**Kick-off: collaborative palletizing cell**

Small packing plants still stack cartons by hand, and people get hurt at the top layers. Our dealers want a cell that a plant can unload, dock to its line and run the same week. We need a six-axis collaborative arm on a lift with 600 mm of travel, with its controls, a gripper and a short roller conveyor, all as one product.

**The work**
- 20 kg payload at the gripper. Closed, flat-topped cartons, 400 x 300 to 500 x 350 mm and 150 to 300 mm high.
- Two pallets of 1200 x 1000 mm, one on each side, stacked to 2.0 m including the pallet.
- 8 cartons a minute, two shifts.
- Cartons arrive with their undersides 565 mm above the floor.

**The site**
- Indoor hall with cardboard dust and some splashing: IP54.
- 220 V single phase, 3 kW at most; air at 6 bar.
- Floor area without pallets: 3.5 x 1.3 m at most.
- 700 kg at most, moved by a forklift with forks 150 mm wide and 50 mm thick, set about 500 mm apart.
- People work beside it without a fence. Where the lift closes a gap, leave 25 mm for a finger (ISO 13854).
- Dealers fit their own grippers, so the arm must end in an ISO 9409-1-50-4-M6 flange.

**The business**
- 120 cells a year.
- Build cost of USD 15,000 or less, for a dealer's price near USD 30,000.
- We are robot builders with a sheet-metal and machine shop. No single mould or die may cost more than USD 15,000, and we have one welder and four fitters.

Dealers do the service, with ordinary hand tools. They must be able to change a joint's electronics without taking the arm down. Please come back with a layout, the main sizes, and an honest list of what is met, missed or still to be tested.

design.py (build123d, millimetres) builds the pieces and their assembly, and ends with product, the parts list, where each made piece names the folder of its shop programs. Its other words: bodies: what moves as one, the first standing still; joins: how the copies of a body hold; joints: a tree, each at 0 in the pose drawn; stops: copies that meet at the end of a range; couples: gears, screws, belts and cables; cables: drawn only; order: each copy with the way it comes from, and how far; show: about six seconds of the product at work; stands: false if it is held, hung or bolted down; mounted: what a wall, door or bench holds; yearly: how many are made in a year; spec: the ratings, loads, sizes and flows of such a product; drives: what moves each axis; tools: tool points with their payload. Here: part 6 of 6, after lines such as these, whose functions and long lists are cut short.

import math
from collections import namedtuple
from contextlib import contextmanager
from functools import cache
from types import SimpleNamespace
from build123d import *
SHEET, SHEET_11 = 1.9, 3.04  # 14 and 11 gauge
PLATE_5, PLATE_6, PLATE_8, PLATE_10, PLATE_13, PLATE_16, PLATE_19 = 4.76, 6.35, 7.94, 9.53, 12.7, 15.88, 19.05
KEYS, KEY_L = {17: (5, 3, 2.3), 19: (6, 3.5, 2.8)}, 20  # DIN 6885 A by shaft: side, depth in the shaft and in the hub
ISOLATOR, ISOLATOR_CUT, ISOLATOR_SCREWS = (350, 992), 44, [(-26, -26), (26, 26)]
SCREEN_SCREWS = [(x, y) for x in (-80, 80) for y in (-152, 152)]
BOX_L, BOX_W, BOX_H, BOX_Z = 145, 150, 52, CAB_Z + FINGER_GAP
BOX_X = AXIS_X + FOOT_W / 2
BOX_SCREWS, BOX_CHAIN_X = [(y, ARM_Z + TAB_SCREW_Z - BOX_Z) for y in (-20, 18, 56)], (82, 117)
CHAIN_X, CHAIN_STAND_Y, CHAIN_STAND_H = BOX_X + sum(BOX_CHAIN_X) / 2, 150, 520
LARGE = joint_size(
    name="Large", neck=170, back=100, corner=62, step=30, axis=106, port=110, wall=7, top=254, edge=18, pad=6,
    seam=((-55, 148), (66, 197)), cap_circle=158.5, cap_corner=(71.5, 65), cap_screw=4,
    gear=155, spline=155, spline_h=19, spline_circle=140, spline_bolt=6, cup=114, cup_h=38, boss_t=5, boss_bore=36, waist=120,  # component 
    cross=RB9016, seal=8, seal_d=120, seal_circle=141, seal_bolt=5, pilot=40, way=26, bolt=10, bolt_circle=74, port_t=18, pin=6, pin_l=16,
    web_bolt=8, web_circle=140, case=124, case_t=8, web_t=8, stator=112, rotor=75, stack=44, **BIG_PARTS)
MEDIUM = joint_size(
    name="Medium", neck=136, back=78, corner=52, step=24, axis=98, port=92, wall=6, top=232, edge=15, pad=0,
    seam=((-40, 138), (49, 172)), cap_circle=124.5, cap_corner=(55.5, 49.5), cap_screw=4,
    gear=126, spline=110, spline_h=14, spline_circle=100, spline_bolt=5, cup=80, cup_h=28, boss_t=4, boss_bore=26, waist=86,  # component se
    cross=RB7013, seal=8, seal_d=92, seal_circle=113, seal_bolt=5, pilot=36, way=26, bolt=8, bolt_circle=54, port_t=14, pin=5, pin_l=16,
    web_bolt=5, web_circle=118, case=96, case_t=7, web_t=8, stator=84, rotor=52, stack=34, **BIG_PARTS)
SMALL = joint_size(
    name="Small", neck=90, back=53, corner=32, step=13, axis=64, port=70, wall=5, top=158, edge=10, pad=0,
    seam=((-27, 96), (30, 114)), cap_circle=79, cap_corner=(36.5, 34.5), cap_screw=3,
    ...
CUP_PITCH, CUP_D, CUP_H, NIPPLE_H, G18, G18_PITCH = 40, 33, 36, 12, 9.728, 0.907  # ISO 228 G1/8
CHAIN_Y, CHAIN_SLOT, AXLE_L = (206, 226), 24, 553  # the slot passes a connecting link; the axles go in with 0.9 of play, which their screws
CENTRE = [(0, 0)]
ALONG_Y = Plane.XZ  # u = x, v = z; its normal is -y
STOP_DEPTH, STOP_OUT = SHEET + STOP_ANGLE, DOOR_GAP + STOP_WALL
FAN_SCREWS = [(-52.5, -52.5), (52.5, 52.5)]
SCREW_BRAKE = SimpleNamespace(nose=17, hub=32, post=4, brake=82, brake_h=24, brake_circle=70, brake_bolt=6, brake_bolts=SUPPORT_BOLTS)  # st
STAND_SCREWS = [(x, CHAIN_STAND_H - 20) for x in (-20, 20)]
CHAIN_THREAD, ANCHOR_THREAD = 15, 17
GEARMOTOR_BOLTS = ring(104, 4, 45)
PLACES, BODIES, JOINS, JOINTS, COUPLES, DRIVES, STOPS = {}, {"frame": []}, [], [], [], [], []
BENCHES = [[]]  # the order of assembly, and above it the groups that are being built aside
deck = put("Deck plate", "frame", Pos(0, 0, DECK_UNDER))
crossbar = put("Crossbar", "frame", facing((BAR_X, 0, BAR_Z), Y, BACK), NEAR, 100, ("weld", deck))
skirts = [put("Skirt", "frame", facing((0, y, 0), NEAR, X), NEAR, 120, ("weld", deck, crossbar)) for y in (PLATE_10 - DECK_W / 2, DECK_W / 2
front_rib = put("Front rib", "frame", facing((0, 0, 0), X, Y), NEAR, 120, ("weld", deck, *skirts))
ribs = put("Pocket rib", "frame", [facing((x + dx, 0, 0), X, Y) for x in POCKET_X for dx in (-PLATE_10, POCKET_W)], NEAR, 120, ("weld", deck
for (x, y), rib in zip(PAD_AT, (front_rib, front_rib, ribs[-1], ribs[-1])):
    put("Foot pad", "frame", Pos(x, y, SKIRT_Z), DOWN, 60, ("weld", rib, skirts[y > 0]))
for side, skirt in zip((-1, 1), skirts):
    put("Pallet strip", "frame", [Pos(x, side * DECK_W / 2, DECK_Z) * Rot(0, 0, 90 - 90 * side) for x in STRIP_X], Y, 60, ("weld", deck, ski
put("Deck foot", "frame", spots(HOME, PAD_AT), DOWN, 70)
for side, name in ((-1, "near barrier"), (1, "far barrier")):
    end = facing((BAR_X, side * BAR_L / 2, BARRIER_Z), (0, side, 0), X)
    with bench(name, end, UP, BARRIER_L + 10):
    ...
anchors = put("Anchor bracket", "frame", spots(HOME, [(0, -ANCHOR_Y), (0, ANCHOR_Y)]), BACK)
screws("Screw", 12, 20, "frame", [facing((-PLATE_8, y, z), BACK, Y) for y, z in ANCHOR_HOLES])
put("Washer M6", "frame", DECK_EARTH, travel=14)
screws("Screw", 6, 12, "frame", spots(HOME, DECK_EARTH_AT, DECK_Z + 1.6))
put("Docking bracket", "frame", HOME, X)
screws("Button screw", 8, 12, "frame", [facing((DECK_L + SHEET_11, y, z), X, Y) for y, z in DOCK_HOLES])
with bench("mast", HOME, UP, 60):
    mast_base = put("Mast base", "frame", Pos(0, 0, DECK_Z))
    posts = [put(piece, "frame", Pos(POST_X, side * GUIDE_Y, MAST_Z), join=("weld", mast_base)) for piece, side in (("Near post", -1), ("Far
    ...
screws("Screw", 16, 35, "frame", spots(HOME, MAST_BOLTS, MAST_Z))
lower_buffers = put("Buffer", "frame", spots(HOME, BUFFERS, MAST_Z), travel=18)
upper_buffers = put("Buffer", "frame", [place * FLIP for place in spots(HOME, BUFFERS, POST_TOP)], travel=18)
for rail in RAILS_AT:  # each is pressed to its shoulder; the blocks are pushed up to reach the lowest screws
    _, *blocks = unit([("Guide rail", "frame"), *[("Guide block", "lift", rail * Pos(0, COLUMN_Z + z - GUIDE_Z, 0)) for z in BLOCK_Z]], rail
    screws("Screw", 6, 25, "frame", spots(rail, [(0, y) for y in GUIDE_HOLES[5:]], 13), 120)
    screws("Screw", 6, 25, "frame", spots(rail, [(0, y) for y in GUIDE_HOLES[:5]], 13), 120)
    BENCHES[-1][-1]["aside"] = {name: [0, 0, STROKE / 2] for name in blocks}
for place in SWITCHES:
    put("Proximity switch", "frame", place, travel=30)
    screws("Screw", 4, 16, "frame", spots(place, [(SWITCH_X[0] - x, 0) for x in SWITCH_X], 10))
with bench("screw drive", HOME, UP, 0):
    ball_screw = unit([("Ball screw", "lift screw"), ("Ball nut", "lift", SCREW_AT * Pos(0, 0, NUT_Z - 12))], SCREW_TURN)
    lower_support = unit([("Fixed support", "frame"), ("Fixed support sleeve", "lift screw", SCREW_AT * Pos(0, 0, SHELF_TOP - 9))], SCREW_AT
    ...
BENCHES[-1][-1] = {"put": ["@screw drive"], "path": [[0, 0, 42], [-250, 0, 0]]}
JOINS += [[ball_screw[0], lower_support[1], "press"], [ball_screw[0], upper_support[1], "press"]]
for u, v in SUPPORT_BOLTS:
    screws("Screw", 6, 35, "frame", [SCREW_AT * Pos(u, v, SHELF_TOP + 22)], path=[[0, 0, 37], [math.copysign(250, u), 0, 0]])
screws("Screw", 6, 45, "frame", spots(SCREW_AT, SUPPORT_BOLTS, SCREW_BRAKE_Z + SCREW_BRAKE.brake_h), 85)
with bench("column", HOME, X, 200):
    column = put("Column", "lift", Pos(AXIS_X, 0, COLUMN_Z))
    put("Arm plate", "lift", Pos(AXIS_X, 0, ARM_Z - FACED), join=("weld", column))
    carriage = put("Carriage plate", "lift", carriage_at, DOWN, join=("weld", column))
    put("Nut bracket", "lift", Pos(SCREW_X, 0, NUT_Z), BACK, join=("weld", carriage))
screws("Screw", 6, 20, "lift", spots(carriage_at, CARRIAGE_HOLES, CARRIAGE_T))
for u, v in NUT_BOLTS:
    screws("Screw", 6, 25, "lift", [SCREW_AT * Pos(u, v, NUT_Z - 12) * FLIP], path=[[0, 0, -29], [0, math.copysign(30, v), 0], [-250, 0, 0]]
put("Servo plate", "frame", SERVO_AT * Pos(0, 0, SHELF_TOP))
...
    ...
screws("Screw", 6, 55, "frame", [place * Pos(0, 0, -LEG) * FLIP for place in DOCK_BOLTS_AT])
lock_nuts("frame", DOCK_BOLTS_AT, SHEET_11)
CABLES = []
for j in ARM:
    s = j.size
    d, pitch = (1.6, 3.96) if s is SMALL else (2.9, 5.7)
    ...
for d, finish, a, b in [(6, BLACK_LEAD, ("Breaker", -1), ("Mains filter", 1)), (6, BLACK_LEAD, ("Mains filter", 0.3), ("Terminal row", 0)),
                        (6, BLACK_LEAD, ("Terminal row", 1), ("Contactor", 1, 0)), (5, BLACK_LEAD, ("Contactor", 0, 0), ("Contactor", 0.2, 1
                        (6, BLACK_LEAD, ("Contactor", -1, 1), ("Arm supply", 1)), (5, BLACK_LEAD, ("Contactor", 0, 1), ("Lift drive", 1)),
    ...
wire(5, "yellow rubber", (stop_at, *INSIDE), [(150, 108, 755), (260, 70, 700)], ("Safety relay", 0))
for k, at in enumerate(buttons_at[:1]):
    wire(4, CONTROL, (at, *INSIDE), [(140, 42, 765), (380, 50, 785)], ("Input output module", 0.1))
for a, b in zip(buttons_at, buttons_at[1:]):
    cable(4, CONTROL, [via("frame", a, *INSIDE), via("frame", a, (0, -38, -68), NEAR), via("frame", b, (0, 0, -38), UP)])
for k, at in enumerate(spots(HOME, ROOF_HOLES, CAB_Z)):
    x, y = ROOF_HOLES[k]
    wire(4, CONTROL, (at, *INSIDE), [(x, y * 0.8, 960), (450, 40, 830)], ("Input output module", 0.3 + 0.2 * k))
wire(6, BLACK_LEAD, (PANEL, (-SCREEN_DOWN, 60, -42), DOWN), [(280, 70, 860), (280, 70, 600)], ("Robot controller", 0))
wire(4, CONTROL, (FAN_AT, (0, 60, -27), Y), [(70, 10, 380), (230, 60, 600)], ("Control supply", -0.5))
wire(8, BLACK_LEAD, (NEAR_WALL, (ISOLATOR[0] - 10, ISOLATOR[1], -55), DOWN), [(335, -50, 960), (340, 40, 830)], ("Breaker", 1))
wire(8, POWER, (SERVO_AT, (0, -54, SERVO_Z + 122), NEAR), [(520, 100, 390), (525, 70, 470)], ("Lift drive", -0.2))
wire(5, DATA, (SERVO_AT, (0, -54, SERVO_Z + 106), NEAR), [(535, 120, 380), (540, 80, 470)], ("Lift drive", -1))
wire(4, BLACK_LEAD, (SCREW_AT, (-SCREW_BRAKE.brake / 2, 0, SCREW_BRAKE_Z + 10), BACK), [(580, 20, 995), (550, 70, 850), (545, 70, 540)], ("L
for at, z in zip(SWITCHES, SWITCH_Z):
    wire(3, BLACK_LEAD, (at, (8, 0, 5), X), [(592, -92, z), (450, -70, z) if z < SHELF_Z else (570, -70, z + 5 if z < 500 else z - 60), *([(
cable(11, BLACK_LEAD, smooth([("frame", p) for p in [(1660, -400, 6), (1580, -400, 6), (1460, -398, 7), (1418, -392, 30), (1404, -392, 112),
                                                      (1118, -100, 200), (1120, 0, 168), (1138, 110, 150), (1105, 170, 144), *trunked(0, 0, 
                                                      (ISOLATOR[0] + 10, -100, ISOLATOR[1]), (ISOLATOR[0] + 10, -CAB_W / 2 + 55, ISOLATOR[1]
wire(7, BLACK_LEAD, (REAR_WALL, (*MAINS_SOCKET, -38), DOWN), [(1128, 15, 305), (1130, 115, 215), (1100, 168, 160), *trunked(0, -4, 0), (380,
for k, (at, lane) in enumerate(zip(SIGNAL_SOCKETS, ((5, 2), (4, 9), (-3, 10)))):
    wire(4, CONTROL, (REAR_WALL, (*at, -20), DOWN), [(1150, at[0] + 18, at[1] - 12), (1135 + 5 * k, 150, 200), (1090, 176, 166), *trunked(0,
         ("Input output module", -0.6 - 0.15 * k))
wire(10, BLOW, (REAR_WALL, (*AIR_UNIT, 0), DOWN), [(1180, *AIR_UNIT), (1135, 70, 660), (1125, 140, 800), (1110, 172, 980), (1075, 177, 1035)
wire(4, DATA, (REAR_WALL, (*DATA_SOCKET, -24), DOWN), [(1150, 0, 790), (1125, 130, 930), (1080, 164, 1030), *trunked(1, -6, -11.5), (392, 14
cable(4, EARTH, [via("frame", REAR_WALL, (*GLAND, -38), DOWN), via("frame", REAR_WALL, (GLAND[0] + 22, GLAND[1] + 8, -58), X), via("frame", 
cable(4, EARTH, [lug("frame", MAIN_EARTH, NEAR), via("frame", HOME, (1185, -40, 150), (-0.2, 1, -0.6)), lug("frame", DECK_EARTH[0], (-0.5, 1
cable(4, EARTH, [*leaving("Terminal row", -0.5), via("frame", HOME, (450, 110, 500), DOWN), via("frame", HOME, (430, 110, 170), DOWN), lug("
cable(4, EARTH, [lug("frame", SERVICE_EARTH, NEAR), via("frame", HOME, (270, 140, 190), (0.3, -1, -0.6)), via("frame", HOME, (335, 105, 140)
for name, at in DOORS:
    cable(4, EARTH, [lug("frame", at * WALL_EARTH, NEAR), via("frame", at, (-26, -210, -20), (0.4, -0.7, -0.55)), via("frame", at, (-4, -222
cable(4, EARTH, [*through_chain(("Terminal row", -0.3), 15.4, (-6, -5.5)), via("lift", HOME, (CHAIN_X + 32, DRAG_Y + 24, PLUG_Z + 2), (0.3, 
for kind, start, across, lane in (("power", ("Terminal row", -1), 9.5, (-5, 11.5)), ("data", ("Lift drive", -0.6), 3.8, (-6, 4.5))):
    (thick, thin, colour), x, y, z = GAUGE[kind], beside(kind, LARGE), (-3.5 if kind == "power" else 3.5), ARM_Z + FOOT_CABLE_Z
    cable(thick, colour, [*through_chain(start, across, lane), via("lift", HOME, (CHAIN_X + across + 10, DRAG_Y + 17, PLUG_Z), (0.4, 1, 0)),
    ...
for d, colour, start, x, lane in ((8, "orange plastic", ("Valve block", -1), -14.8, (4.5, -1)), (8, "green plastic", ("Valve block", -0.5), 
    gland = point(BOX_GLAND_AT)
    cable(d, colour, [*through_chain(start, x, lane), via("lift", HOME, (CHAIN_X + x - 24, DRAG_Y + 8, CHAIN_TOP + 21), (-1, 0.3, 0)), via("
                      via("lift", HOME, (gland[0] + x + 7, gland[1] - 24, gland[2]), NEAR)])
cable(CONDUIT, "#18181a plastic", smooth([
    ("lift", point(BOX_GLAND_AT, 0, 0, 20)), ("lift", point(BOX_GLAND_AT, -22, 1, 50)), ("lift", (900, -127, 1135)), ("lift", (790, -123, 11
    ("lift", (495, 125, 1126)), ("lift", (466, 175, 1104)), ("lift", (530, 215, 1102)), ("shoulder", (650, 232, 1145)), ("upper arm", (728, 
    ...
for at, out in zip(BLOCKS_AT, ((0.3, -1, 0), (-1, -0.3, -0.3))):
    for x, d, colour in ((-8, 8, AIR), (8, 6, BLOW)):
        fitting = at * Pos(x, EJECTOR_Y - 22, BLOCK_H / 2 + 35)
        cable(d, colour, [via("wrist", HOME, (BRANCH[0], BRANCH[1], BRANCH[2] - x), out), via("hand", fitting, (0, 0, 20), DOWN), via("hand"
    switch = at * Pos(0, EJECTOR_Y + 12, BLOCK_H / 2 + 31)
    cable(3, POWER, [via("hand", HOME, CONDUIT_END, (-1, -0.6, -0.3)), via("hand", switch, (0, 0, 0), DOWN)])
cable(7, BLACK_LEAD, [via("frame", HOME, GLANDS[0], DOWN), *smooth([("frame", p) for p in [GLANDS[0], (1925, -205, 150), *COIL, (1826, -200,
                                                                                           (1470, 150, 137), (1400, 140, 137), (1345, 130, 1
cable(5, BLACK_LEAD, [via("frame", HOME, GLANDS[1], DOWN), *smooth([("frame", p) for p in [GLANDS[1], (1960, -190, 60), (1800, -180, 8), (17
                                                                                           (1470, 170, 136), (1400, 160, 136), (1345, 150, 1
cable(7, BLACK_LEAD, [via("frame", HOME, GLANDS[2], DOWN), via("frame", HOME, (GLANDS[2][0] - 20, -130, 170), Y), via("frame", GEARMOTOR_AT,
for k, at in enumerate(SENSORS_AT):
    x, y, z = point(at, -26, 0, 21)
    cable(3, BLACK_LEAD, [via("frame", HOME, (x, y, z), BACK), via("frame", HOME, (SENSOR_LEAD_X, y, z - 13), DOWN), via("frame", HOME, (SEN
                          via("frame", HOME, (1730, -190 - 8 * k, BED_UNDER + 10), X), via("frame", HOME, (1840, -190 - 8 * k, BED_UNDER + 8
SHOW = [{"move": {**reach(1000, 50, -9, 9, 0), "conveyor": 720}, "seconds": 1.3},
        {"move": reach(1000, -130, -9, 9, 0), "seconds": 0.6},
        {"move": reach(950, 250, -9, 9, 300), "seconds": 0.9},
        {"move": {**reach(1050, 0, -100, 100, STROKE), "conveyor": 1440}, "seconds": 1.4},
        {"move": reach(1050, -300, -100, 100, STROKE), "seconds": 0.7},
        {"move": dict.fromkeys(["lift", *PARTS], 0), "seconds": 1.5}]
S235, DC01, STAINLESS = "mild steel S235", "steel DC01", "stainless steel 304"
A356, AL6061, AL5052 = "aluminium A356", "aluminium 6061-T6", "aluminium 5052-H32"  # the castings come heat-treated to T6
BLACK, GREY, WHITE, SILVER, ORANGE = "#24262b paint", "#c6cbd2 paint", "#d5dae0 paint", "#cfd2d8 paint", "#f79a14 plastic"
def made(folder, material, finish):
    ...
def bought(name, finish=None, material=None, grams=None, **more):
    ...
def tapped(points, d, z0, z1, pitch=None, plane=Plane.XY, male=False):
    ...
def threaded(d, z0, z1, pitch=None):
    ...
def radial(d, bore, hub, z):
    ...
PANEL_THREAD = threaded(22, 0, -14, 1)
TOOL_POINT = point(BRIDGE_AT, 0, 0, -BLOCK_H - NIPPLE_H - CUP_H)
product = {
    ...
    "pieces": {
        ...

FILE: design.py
        "Free support sleeve": bought("flanged support bearing unit 20 mm", "steel", "bearing steel 100Cr6", 80),
        "Screw brake": bought("spring-applied brake 24 V 6.5 N m, keyed hub 17", "zinc steel", "mild steel S235", 700),
        "Screw brake disc": bought("spring-applied brake 24 V 6.5 N m, keyed hub 17", "blackened steel", "steel C45", 180, threads=radial(4, 17 + 2 * KEYS[17][2], SCREW_BRAKE.hub, SCREW_BRAKE.brake_h + 3)),
        "Key 5x5x20": bought("parallel key DIN 6885 A 5 x 5 x 20", "steel", "steel C45", 3.7),
        "Key 6x6x20": bought("parallel key DIN 6885 A 6 x 6 x 20", "steel", "steel C45", 5.3),
        "Servo plate": made("servo_plate", S235, BLACK),
        "Lift servo": bought("AC servo motor 220 V 750 W 2.39 N m with brake and encoder", "black paint", "aluminium A380", 3300),
        "Lift servo shaft": bought("AC servo motor 220 V 750 W 2.39 N m with brake and encoder", "steel", "steel C45", 210),
        "Chain stand": made("chain_stand", S235, BLACK),
        "Chain anchor": bought("drag chain 25 x 38, R75, fixed length with anchor block", "black plastic", "PA6-GF30", 560, threads=tapped([(x, 0) for x, _ in STAND_SCREWS], 6, 0, ANCHOR_THREAD, plane=ALONG_Y)),
        "Electrical plate": made("electrical_plate", AL5052, "aluminium"),
        "Arm supply": bought("power supply 220 V to 48 V 42 A 2000 W with fan", "aluminium", "aluminium 5052-H32", 1950),
        "Braking resistor": bought("braking resistor 1 ohm 300 W, 2900 W for 5 s, with 54 V chopper", "aluminium", "aluminium 6063-T6", 750),
        "Mains filter": bought("mains filter 250 V 16 A", "zinc steel", "steel DC01", 300),
        "Cable duct": bought("slotted cable duct 40 x 40", "grey plastic", "PVC", 160),
        "Robot controller": bought("robot controller 24 V 40 W, EtherCAT master", "dark grey paint", "aluminium 6063-T6", 1400),
        "Valve block": bought("two solenoid valves 3/2 24 V 3 W on a manifold, the blow-off behind a relieving regulator 0.5 bar", "aluminium", "aluminium 6061-T6", 550),
        "Lift drive": bought("servo drive 220 V 750 W, EtherCAT, safe torque off", "dark grey plastic", "PC-ABS V0", 1000),
        "DIN rail": bought("DIN rail TH 35 x 7.5", "zinc steel", "mild steel S235", 130),
        "Breaker": bought("circuit breaker 2 pole C16 250 V with 30 mA earth leakage trip", "white plastic", "PA6 V0", 220),
        "Conveyor breaker": bought("circuit breaker 1 pole and neutral C4 250 V", "white plastic", "PA6 V0", 120),

        "Arm breaker": bought("DC circuit breaker 2 pole C25 125 V", "white plastic", "PA6 V0", 240),
        "Stop line breaker": bought("DC circuit breaker 1 pole C3 60 V", "white plastic", "PA6 V0", 120),
        "Contactor": bought("contactor 25 A, coil 24 V, with mirror contact", "dark grey plastic", "PA6 V0", 380),
        "Safety relay": bought("two-channel safety relay 24 V with four contacts 6 A, PL d", "yellow plastic", "PA6 V0", 190),
        "Control supply": bought("power supply 220 V to 24 V 5 A 120 W", "grey plastic", "PA6 V0", 600),
        "Input output module": bought("EtherCAT module, 16 inputs and 16 outputs 24 V", "light grey plastic", "PA6 V0", 180),
        "Terminal row": bought("ten terminals 4 mm2 with earth terminal, parted for mains and 48 V", "grey plastic", "PA6 V0", 120),
        "Near wall": made("near_wall", DC01, GREY),
        "Front wall": made("front_wall", DC01, GREY),
        "Far wall": made("far_wall", DC01, GREY),
        "Rear wall": made("rear_wall", DC01, GREY),
        "Roof": made("roof", DC01, GREY),
        "Door stop": made("door_stop", S235, GREY),
        "Door stop rail": made("door_stop_rail", S235, GREY),
        "Trunking": made("trunking", S235, GREY),
        "Trunking bush": bought("edge bush for 22 x 38 trunking", "black plastic", "PA6", 1),
        "Service panel": made("service_panel", DC01, GREY),
        "Service gasket": bought("self-adhesive foam strip 20 x 3, joined to a frame", "black foam", "foam", 8),
        "Sill strip": bought("self-adhesive foam strip 10 x 3", "black foam", "foam", 0.8),
        "Weld stud": bought("weld stud M6 x 12 with a 13 mm flange", "copper", "mild steel S235", 3, threads=threaded(6, 0.8, 12)),
        "Clinch nut M4": bought("CLINCH M4"),
        "Lock nut M6": bought("ISO7040 M6"),
        "Roof wiper": made("roof_wiper", "rubber NBR", "black rubber"),
        "Wiper frame": made("wiper_frame", DC01, BLACK),
        "Door seal": bought("self-adhesive foam strip 14 x 6, joined to a frame", "black foam", "foam", 19),
        "Corner seal": bought("polyurethane seam sealer, painted over", GREY, "TPU", 0.2),
        "Touch screen": bought("12 inch touch panel 24 V 25 W", "black paint", "aluminium 6063-T6", 2300, threads=tapped(SCREEN_SCREWS, 4, 0, 5.5)),
        "Screen seal": bought("self-adhesive foam gasket for a 12 inch panel", "black foam", "foam", 2),
        "Screen gasket": bought("12 inch touch panel 24 V 25 W", "black rubber", "rubber CR", 3),
        "Screen glass": bought("12 inch touch panel 24 V 25 W", "#39434c plastic", "glass", 180),
        "Stop button": bought("emergency stop button 22 mm, two break contacts 24 V", "red plastic", "ABS", 55, threads=PANEL_THREAD),
        "Stop button collar": bought("emergency stop button 22 mm, two break contacts 24 V", "yellow plastic", "ABS", 3),
        "Panel nut M22": bought("panel nut M22 x 1", "zinc steel", "mild steel S235", 6, threads=tapped(CENTRE, 22, 0, 4, 1)),
        "Push button": bought("metal push button 22 mm 24 V", "stainless steel", "stainless steel 304", 30, threads=PANEL_THREAD),
        "Lamp base": bought("dome signal lamp 24 V 2 W", "black plastic", "ABS", 40, threads=PANEL_THREAD),
        "Lamp dome": bought("dome signal lamp 24 V 2 W", "white plastic", "PC", 12),
        "Mains gland": bought("cable gland M22 with strain relief", "black plastic", "PA6", 18, threads=PANEL_THREAD),
        "Panel socket": bought("keyed mains panel socket 22 mm, 2 pole and earth, 250 V 6 A", "chrome", "brass C360", 35, threads=PANEL_THREAD),
        "Signal socket": bought("panel socket M12, 8 pole, 30 V 2 A", "chrome", "brass C360", 18, threads=threaded(16, 0, -10, 1.5)),
        "Panel nut M16": bought("panel nut M16 x 1.5", "chrome", "brass C360", 4, threads=tapped(CENTRE, 16, 0, 4, 1.5)),
        "Data socket": bought("RJ45 panel coupler with sealed flap", "#dfe3e8 plastic", "PA6", 18),
        "Isolator": bought("rotary isolator 2 pole 25 A 250 V, lockable", "yellow plastic", "ABS", 170, threads=tapped(ISOLATOR_SCREWS, 4, 0, 9)),
        "Isolator knob": bought("rotary isolator 2 pole 25 A 250 V, lockable", "#c8202c plastic", "ABS", 30),
        "Vent": bought("filter grille 148 mm with mat", "#dfe3e8 plastic", "ABS", 140, threads=tapped(FAN_SCREWS, 4, -14, -2)),
        "Fan": bought("fan 120 mm 24 V 5 W", "black plastic", "PBT-GF30", 160),
        "Flush pull": bought("flush pull 36 x 100", "#9aa6b4 plastic", "ABS", 14),
        "Air unit": bought("filter regulator G3/8 10 bar with gauge and shut-off valve", "dark grey paint", "aluminium A380", 520),
        "Foot": made("foot", A356, SILVER),
        "Large circular spline": bought("strain wave reducer, component set of size 45, 160:1, wide boss", "steel", "alloy steel 42CrMo4", 1250),
        "Large flexspline": bought("strain wave reducer, component set of size 45, 160:1, wide boss", "steel", "alloy steel 42CrMo4", 400),
        "Large gear case": made("large_gear_case", AL6061, "aluminium"),
        "Large seal ring": made("large_seal_ring", AL6061, "aluminium"),
        "Large lip seal": bought("NBR lip seal 100 x 120 x 6", "black rubber", "rubber NBR", 30),
        "Large output hub": made("large_output_hub", "steel C45", "blackened steel"),
        "Large hub washer": made("large_hub_washer", S235, "blackened steel"),
        "Large wire tube": made("large_wire_tube", STAINLESS, "stainless steel"),
        "Large motor case": made("large_motor_case", AL6061, "aluminium"),
        "Big lead bush": bought("nylon cable bush 8 mm", "white plastic", "PA6", 0.2),
        "Large stator": bought("frameless servo motor 48 V 1500 W 6 N m, 0.145 N m/A, 3800 rpm at most", "copper", "electrical steel M270-35A", 1500),
        "Large rotor shaft": made("large_rotor_shaft", "steel C45", "blackened steel"),
        "Large magnet ring": bought("frameless servo motor 48 V 1500 W 6 N m, 0.145 N m/A, 3800 rpm at most", "dark grey paint", "steel C45", 760),
        "Bearing 6005 inner ring": bought("BEARING 6005"),
        "Bearing 6005 outer ring": bought("BEARING 6005"),
        "Bearing 6805 inner ring": bought("BEARING 6805"),
        "Bearing 6805 outer ring": bought("BEARING 6805"),
        "Bearing 6802 inner ring": bought("BEARING 6802"),
        "Bearing 6802 outer ring": bought("BEARING 6802"),
        "Bearing RB9016 inner ring": bought("crossed roller bearing RB 9016, 90 x 130 x 16", "steel", "bearing steel 100Cr6", 250),
        "Bearing RB9016 outer ring": bought("crossed roller bearing RB 9016, 90 x 130 x 16", "steel", "bearing steel 100Cr6", 500),
        "Bearing RB7013 inner ring": bought("crossed roller bearing RB 7013, 70 x 100 x 13", "steel", "bearing steel 100Cr6", 120),
        "Bearing RB7013 outer ring": bought("crossed roller bearing RB 7013, 70 x 100 x 13", "steel", "bearing steel 100Cr6", 230),
        "Big wave spring": bought("wave spring washer for a 6805 bearing, 3 free, 1.5 fitted", "blackened steel", "spring steel", 2),
        "Large bearing plate": made("large_bearing_plate", AL6061, "aluminium"),
        "Large brake": bought("spring-applied brake 24 V 6.5 N m", "zinc steel", "mild steel S235", 560),
        "Large brake disc": bought("spring-applied brake 24 V 6.5 N m", "blackened steel", "steel C45", 170, threads=radial(LARGE.post, LARGE.nose, LARGE.hub, LARGE.brake_h + 3)),
        "Big motor encoder ring": bought("dual-ring magnetic absolute encoder 19 bit 5 V, 52 mm rings", "dark grey plastic", "stainless steel 430", 28),
        "Big encoder reader": bought("dual-ring magnetic absolute encoder 19 bit 5 V, 52 mm rings", "green plastic", "FR4", 20),
        "Large wave generator": bought("strain wave reducer, component set of size 45, 160:1, wide boss", "steel", "bearing steel 100Cr6", 650, threads=radial(LARGE.post, LARGE.nose, LARGE.hub, LARGE.shaft_z + LARGE.hub_h / 2)),
        "Big output encoder ring": bought("dual-ring magnetic absolute encoder 19 bit 5 V, 52 mm rings", "dark grey plastic", "stainless steel 430", 32),
        "Large housing": made("large_housing", A356, SILVER),
        "Big shaft seal": bought("FKM lip seal 25 x 32 x 4", "black rubber", "rubber FKM", 3),
        "Big tube seal": bought("FKM lip seal 17 x 23 x 3", "black rubber", "rubber FKM", 1.5),
        "Big board carrier": made("big_board_carrier", AL6061, "aluminium"),
        "Big tube cap": bought("nylon end bush for a 15 mm tube", "white plastic", "PA6", 0.5),
        "Big gap pad": bought("thermal gap pad 4.5 mm, 6 W/m K", "grey rubber", "silicone", 9),
        "Spacer 4x4": bought("round spacer for M4, 4 long", "brass", "brass C360", 0.8),
        "Big drive board": made("big_drive_board", "FR4", "green"),
        "Spacer 4x17": bought("round spacer for M4, 17 long", "brass", "brass C360", 4),
        "Big cable plate": made("big_cable_plate", AL5052, "aluminium"),
        "Large cap gasket": bought("foamed-in-place polyurethane gasket bead", "grey foam", "foam", 2),
        "Large cap": made("large_cap", "ABS", ORANGE),
        "Shoulder collar": made("shoulder_collar", AL6061, "#2b2b2d paint"),
        "Upper arm tube": made("upper_arm_tube", AL6061, "#2b2b2d paint"),
        "Upper arm band": bought("band clamp with conduit holder", "stainless steel", "stainless steel 304", 110),
        "Conduit holder": bought("band clamp with conduit holder", "black plastic", "PA6", 25),
        "Medium housing": made("medium_housing", A356, SILVER),
        "Elbow collar": made("elbow_collar", AL6061, "#2b2b2d paint"),
        "Medium circular spline": bought("strain wave reducer, component set of size 32, 120:1, wide boss", "steel", "alloy steel 42CrMo4", 430),
        "Medium flexspline": bought("strain wave reducer, component set of size 32, 120:1, wide boss", "steel", "alloy steel 42CrMo4", 160),
        "Medium gear case": made("medium_gear_case", AL6061, "aluminium"),
        "Medium seal ring": made("medium_seal_ring", AL6061, "aluminium"),
        "Medium lip seal": bought("NBR lip seal 78 x 92 x 6", "black rubber", "rubber NBR", 16),
        "Medium output hub": made("medium_output_hub", "steel C45", "blackened steel"),
        "Medium hub washer": made("medium_hub_washer", S235, "blackened steel"),
        "Medium wire tube": made("medium_wire_tube", STAINLESS, "stainless steel"),
        "Medium motor case": made("medium_motor_case", AL6061, "aluminium"),
        "Medium stator": bought("frameless servo motor 48 V 750 W 3 N m, 0.145 N m/A, 3800 rpm at most", "copper", "electrical steel M270-35A", 800),
        "Medium rotor shaft": made("medium_rotor_shaft", "steel C45", "blackened steel"),
        "Medium magnet ring": bought("frameless servo motor 48 V 750 W 3 N m, 0.145 N m/A, 3800 rpm at most", "dark grey paint", "steel C45", 240),
        "Medium bearing plate": made("medium_bearing_plate", AL6061, "aluminium"),
        "Medium brake": bought("spring-applied brake 24 V 4 N m", "zinc steel", "mild steel S235", 480),
        "Medium brake disc": bought("spring-applied brake 24 V 4 N m", "blackened steel", "steel C45", 150, threads=radial(MEDIUM.post, MEDIUM.nose, MEDIUM.hub, MEDIUM.brake_h + 3)),
        "Medium wave generator": bought("strain wave reducer, component set of size 32, 120:1, wide boss", "steel", "bearing steel 100Cr6", 300, threads=radial(MEDIUM.post, MEDIUM.nose, MEDIUM.hub, MEDIUM.shaft_z + MEDIUM.hub_h / 2)),
        "Medium cap gasket": bought("foamed-in-place polyurethane gasket bead", "grey foam", "foam", 2),
        "Medium cap": made("medium_cap", "ABS", ORANGE),
        "Roll collar": made("roll_collar", AL6061, "#2b2b2d paint"),
        "Forearm tube": made("forearm_tube", AL6061, "#2b2b2d paint"),
        "Forearm band": bought("band clamp with conduit holder", "stainless steel", "stainless steel 304", 110),
        "Small housing": made("small_housing", A356, SILVER),
        "Wrist collar": made("wrist_collar", AL6061, "#2b2b2d paint"),
        "Small circular spline": bought("strain wave reducer, component set of size 20, 100:1, wide boss", "steel", "alloy steel 42CrMo4", 130),
        "Small flexspline": bought("strain wave reducer, component set of size 20, 100:1, wide boss", "steel", "alloy steel 42CrMo4", 55),
        "Small gear case": made("small_gear_case", AL6061, "aluminium"),
        "Small seal ring": made("small_seal_ring", AL6061, "aluminium"),
        "Small lip seal": bought("NBR lip seal 55 x 62 x 4", "black rubber", "rubber NBR", 5),
        "Small output hub": made("small_output_hub", "steel C45", "blackened steel"),
        "Small hub washer": made("small_hub_washer", S235, "blackened steel"),
        "Small wire tube": made("small_wire_tube", STAINLESS, "stainless steel"),
        "Small motor case": made("small_motor_case", AL6061, "aluminium"),
        "Small lead bush": bought("nylon cable bush 5 mm", "white plastic", "PA6", 0.2),
        "Small stator": bought("frameless servo motor 48 V 300 W 0.8 N m, 0.105 N m/A, 5300 rpm at most", "copper", "electrical steel M270-35A", 150),
        "Small rotor shaft": made("small_rotor_shaft", "steel C45", "blackened steel"),
        "Small magnet ring": bought("frameless servo motor 48 V 300 W 0.8 N m, 0.105 N m/A, 5300 rpm at most", "dark grey paint", "steel C45", 120),
        "Bearing 6804 inner ring": bought("BEARING 6804"),
        "Bearing 6804 outer ring": bought("BEARING 6804"),
        "Bearing 6800 inner ring": bought("BEARING 6800"),
        "Bearing 6800 outer ring": bought("BEARING 6800"),
        "Bearing RA5008 inner ring": bought("crossed roller bearing RA 5008, 50 x 66 x 8", "steel", "bearing steel 100Cr6", 30),
        "Bearing RA5008 outer ring": bought("crossed roller bearing RA 5008, 50 x 66 x 8", "steel", "bearing steel 100Cr6", 50),
        "Small wave spring": bought("wave spring washer for a 6804 bearing, 3 free, 1.5 fitted", "blackened steel", "spring steel", 1),
        "Small bearing plate": made("small_bearing_plate", AL6061, "aluminium"),
        "Small brake": bought("spring-applied brake 24 V 1.2 N m", "zinc steel", "mild steel S235", 130),
        "Small brake disc": bought("spring-applied brake 24 V 1.2 N m", "blackened steel", "steel C45", 40, threads=radial(SMALL.post, SMALL.nose, SMALL.hub, SMALL.brake_h + 3)),
        "Small motor encoder ring": bought("dual-ring magnetic absolute encoder 19 bit 5 V, 30 mm rings", "dark grey plastic", "stainless steel 430", 10),
        "Small encoder reader": bought("dual-ring magnetic absolute encoder 19 bit 5 V, 30 mm rings", "green plastic", "FR4", 7),
        "Small wave generator": bought("strain wave reducer, component set of size 20, 100:1, wide boss", "steel", "bearing steel 100Cr6", 95, threads=radial(SMALL.post, SMALL.nose, SMALL.hub, SMALL.shaft_z + SMALL.hub_h / 2)),
        "Small output encoder ring": bought("dual-ring magnetic absolute encoder 19 bit 5 V, 30 mm rings", "dark grey plastic", "stainless steel 430", 11),
        "Small shaft seal": bought("FKM lip seal 20 x 26 x 4", "black rubber", "rubber FKM", 2),
        "Small tube seal": bought("FKM lip seal 12 x 18 x 3", "black rubber", "rubber FKM", 1),
        "Small board carrier": made("small_board_carrier", AL6061, "aluminium"),
        "Small tube cap": bought("nylon end bush for a 10 mm tube", "white plastic", "PA6", 0.15),
        "Small gap pad": bought("thermal gap pad 4.5 mm, 6 W/m K", "grey rubber", "silicone", 3),
        "Spacer 3x4": bought("round spacer for M3, 4 long", "brass", "brass C360", 0.5),
        "Small drive board": made("small_drive_board", "FR4", "green"),
        "Spacer 3x11": bought("round spacer for M3, 11 long", "brass", "brass C360", 1.5),
        "Small cable plate": made("small_cable_plate", AL5052, "aluminium"),
        "Small cap gasket": bought("foamed-in-place polyurethane gasket bead", "grey foam", "foam", 2),
        "Small cap": made("small_cap", "ABS", ORANGE),
        "Tool flange": made("tool_flange", AL6061, "aluminium"),
        "Conduit clip": bought("conduit holder with adhesive base", "black plastic", "PA6", 22),
        "Cable box": made("cable_box", S235, BLACK),
        "Conduit gland": bought("conduit gland M32", "black plastic", "PA6", 20, threads=threaded(32, 0, -10, 1.5)),
        "Gland nut M32": bought("gland lock nut M32", "black plastic", "PA6", 4, threads=tapped(CENTRE, 32, 0, 5, 1.5)),
        "Drag chain": bought("drag chain 25 x 38, R75, with end bracket", "black plastic", "PA6-GF30", 700, threads=[t for side in (-1, 1) for t in tapped([(x + BOX_X - CHAIN_X, 0) for x in BOX_CHAIN_X], 5, side * (BOX_W / 2 - SHEET_11), side * (BOX_W / 2 - SHEET_11 - CHAIN_THREAD), plane=ALONG_Y)]),
        "Arm plug": bought("keyed hybrid coupling 60 V 45 A with data pairs, on an adhesive saddle", "black plastic", "PA6", 45),
        "Foot grommet": bought("two-hole sealing grommet for an 18 mm hole", "black rubber", "rubber NBR", 12),
        "Conduit bracket": made("conduit_bracket", S235, BLACK),
        "Door": made("door", DC01, GREY),
        "Lock body": bought("quarter-turn cam lock 22 mm with 90 degree stops and friction ring", "chrome", "zinc", 38, threads=threaded(22, 0, -16, 1)),
        "Lock spindle": bought("quarter-turn cam lock 22 mm with 90 degree stops and friction ring", "chrome", "zinc", 18, threads=tapped(CENTRE, 6, -STOP_DEPTH - 2.8, 8 - STOP_DEPTH)),
        "Lock cam": bought("lock cam 38 mm", "zinc steel", "mild steel S235", 18),
        "Hinge wall leaf": bought("cabinet hinge 40 x 48", "black paint", "zinc", 38),
        "Hinge door leaf": bought("cabinet hinge 40 x 48", "black paint", "zinc", 28),
        "Bore plug": bought("ribbed sealing plug 16 mm", "black rubber", "rubber NBR", 2),
        "Stem": made("stem", AL6061, "aluminium"),
        "Bridge plate": made("bridge_plate", AL6061, "aluminium"),
        "Vacuum block": made("vacuum_block", "aluminium 6063-T6", "aluminium"),
        "End gasket": made("end_gasket", "rubber NBR", "black rubber"),
        "End plate": made("end_plate", AL6061, "#44474e paint"),
        "Port plug": bought("blanking plug G1/8", "chrome", "brass C360", 3, threads=threaded(G18, 0, -6, G18_PITCH)),
        "O-ring 12x2": bought("ORING 12x2"),
        "Ejector": bought("multi-stage vacuum ejector 6 bar 170 l/min with check valve and vacuum switch 24 V", "white plastic", "ABS", 160),
        "Cup nipple": bought("cup nipple G1/8 with 0.6 mm flow restrictor", "aluminium", "aluminium 6061-T6", 7, threads=threaded(G18, 6, 0, G18_PITCH)),
        "Suction cup": bought("bellows suction cup 33 mm, 2.5 folds", "#1668c8 rubber", "silicone", 8),
        "Bed rail": made("bed_rail", S235, WHITE),
        "Leg": made("leg", S235, WHITE),
        "Long brace": made("long_brace", S235, WHITE),
        "Cross tie": made("cross_tie", S235, WHITE),
        "Docking tie": made("docking_tie", S235, WHITE),
        "Bearer": made("bearer", S235, WHITE),
        "Motor plate": made("motor_plate", S235, WHITE),
        "Chain tray": made("chain_tray", DC01, WHITE),
        "Rail end": made("rail_end", S235, WHITE),
        "Leg plate": {**made("leg_plate", S235, WHITE), "threads": tapped(CENTRE, 12, 0, PLATE_13)},
        "Clinch nut M5": bought("CLINCH M5"),
        "Conveyor foot": bought("levelling foot M12 x 75", "black rubber", "mild steel S235", 210, threads=threaded(12, 95, 28)),
        "Nut M12": bought("ISO4032 M12"),
        "Roller": bought("conveyor roller 60 x 553 with ball bearings and double sprocket 06B 19 teeth", "stainless steel", "mild steel S235", 1550),

        "Roller axle": bought("conveyor roller 60 x 553 with ball bearings and double sprocket 06B 19 teeth", "zinc steel", "mild steel S235", 480, threads=tapped(CENTRE, 8, AXLE_L / 2, AXLE_L / 2 - 16) + tapped(CENTRE, 8, -AXLE_L / 2, 16 - AXLE_L / 2)),
        "Gearmotor": bought("AC motor 220 V 120 W with 15:1 gearhead", "grey paint", "aluminium A380", 4400, threads=tapped(GEARMOTOR_BOLTS, 6, 0, 14)),
        "Gearmotor shaft": bought("AC motor 220 V 120 W with 15:1 gearhead", "steel", "steel C45", 92),
        "Drive sprocket": bought("sprocket 06B 19 teeth", "blackened steel", "steel C45", 160, threads=radial(5, 15, 32, -9)),
        "Drive chain": bought("roller chain 06B, 66 links", "blackened steel", "steel C45", 255),
        "Roller chain": bought("roller chain 06B, 44 links", "blackened steel", "steel C45", 170),
        "Drive guard": made("drive_guard", DC01, "#e2661a paint"),
        "Chain guard": made("chain_guard", DC01, "#e2661a paint"),
        "End stop": made("end_stop", S235, WHITE),
        "Grommet": bought("push-in grommet for a 9 mm hole", "black rubber", "rubber NBR", 1),
        "Sensor bracket": made("sensor_bracket", STAINLESS, "stainless steel"),
        "Carton sensor": bought("photoelectric sensor M12 24 V", "chrome", "brass C360", 25, threads=threaded(12, 0, -26, 1)),
        "Thin nut M12": bought("sensor nut M12 x 1", "chrome", "brass C360", 4, threads=tapped(CENTRE, 12, 0, 4, 1)),
        "Speed box": bought("conveyor speed box 220 V 400 W with keypad and switch", WHITE, "steel DC01", 2600),
        "Speed box keypad": bought("conveyor speed box 220 V 400 W with keypad and switch", "black plastic", "ABS", 40),
        "Speed box switch": bought("conveyor speed box 220 V 400 W with keypad and switch", "black plastic", "ABS", 25),
        "Button screw M4x6": bought("ISO7380 M4x6"),
        "Button screw M4x8": bought("ISO7380 M4x8"),
        "Button screw M4x10": bought("ISO7380 M4x10"),
        "Button screw M4x16": bought("ISO7380 M4x16"),
        "Button screw M5x8": bought("ISO7380 M5x8"),
        "Button screw M5x16": bought("ISO7380 M5x16"),
        "Button screw M6x8": bought("ISO7380 M6x8"),
        "Button screw M8x12": bought("ISO7380 M8x12"),
        "Flush screw M3x10": bought("ISO10642 M3x10"),
        "Flush screw M4x10": bought("ISO10642 M4x10"),
        "Flush screw M4x12": bought("ISO10642 M4x12"),
        "Flush screw M5x16": bought("ISO10642 M5x16"),
        "Screw M3x12": bought("ISO4762 M3x12"),
        "Screw M3x16": bought("ISO4762 M3x16"),
        "Screw M3x30": bought("ISO4762 M3x30"),
        "Screw M3x40": bought("ISO4762 M3x40"),
        "Screw M3x55": bought("ISO4762 M3x55"),
        "Screw M4x10": bought("ISO4762 M4x10"),
        "Screw M4x16": bought("ISO4762 M4x16"),
        "Screw M4x35": bought("ISO4762 M4x35"),
        "Screw M4x70": bought("ISO4762 M4x70"),
        "Screw M5x12": bought("ISO4762 M5x12"),
        "Screw M5x20": bought("ISO4762 M5x20"),
        "Screw M5x25": bought("ISO4762 M5x25"),
        "Screw M5x30": bought("ISO4762 M5x30"),
        "Screw M6x12": bought("ISO4762 M6x12"),
        "Screw M6x16": bought("ISO4762 M6x16"),
        "Screw M6x20": bought("ISO4762 M6x20"),
        "Screw M6x25": bought("ISO4762 M6x25"),
        "Screw M6x30": bought("ISO4762 M6x30"),
        "Screw M6x35": bought("ISO4762 M6x35"),
        "Screw M6x45": bought("ISO4762 M6x45"),
        "Screw M6x55": bought("ISO4762 M6x55"),
        "Screw M8x12": bought("ISO4762 M8x12"),
        "Screw M8x16": bought("ISO4762 M8x16"),
        "Screw M8x25": bought("ISO4762 M8x25"),
        "Screw M8x40": bought("ISO4762 M8x40"),
        "Screw M8x50": bought("ISO4762 M8x50"),
        "Screw M10x30": bought("ISO4762 M10x30"),
        "Screw M10x50": bought("ISO4762 M10x50"),
        "Screw M12x20": bought("ISO4762 M12x20"),
        "Screw M12x40": bought("ISO4762 M12x40"),
        "Screw M16x35": bought("ISO4762 M16x35"),
        "Set screw M3x5": bought("ISO4026 M3x5"),
        "Set screw M4x6": bought("ISO4026 M4x6"),
        "Set screw M5x8": bought("ISO4026 M5x8"),
        "Set screw M8x16": bought("ISO4026 M8x16"),
        "Set screw M8x20": bought("ISO4026 M8x20"),
        "Dowel 3x10": bought("ISO2338 3x10"),
        "Dowel 5x16": bought("ISO2338 5x16"),
        "Dowel 6x16": bought("ISO2338 6x16"),
        "Dowel 8x20": bought("ISO2338 8x20"),
    },
    "bodies": BODIES,
    "joins": JOINS,
    "joints": JOINTS,  # the arm's ranges are the drives'; cabinet and conduit leave a program less of them
    "stops": STOPS,
    "couples": COUPLES,
    "drives": DRIVES,
    "tools": [{"on": tool_flange, "at": TOOL_POINT, "payload_kg": 20}],  # at the cups' lips
    "cables": CABLES,
    "order": BENCHES[0],
    "stands": False,
    "mounted": anchors,  # the conveyor stands on its feet, and is screwed to the deck by the docking bracket
    "show": SHOW,
    "spec": {"grams": 631000, "volts": 220, "watts": 3000, "ip": 54,
             "loads": [{"on": "Vacuum block-1", "newtons": 400, "way": [0, 0, -1]}, {"on": "Roller-1", "newtons": 200, "way": [0, 0, -1]}]},
}
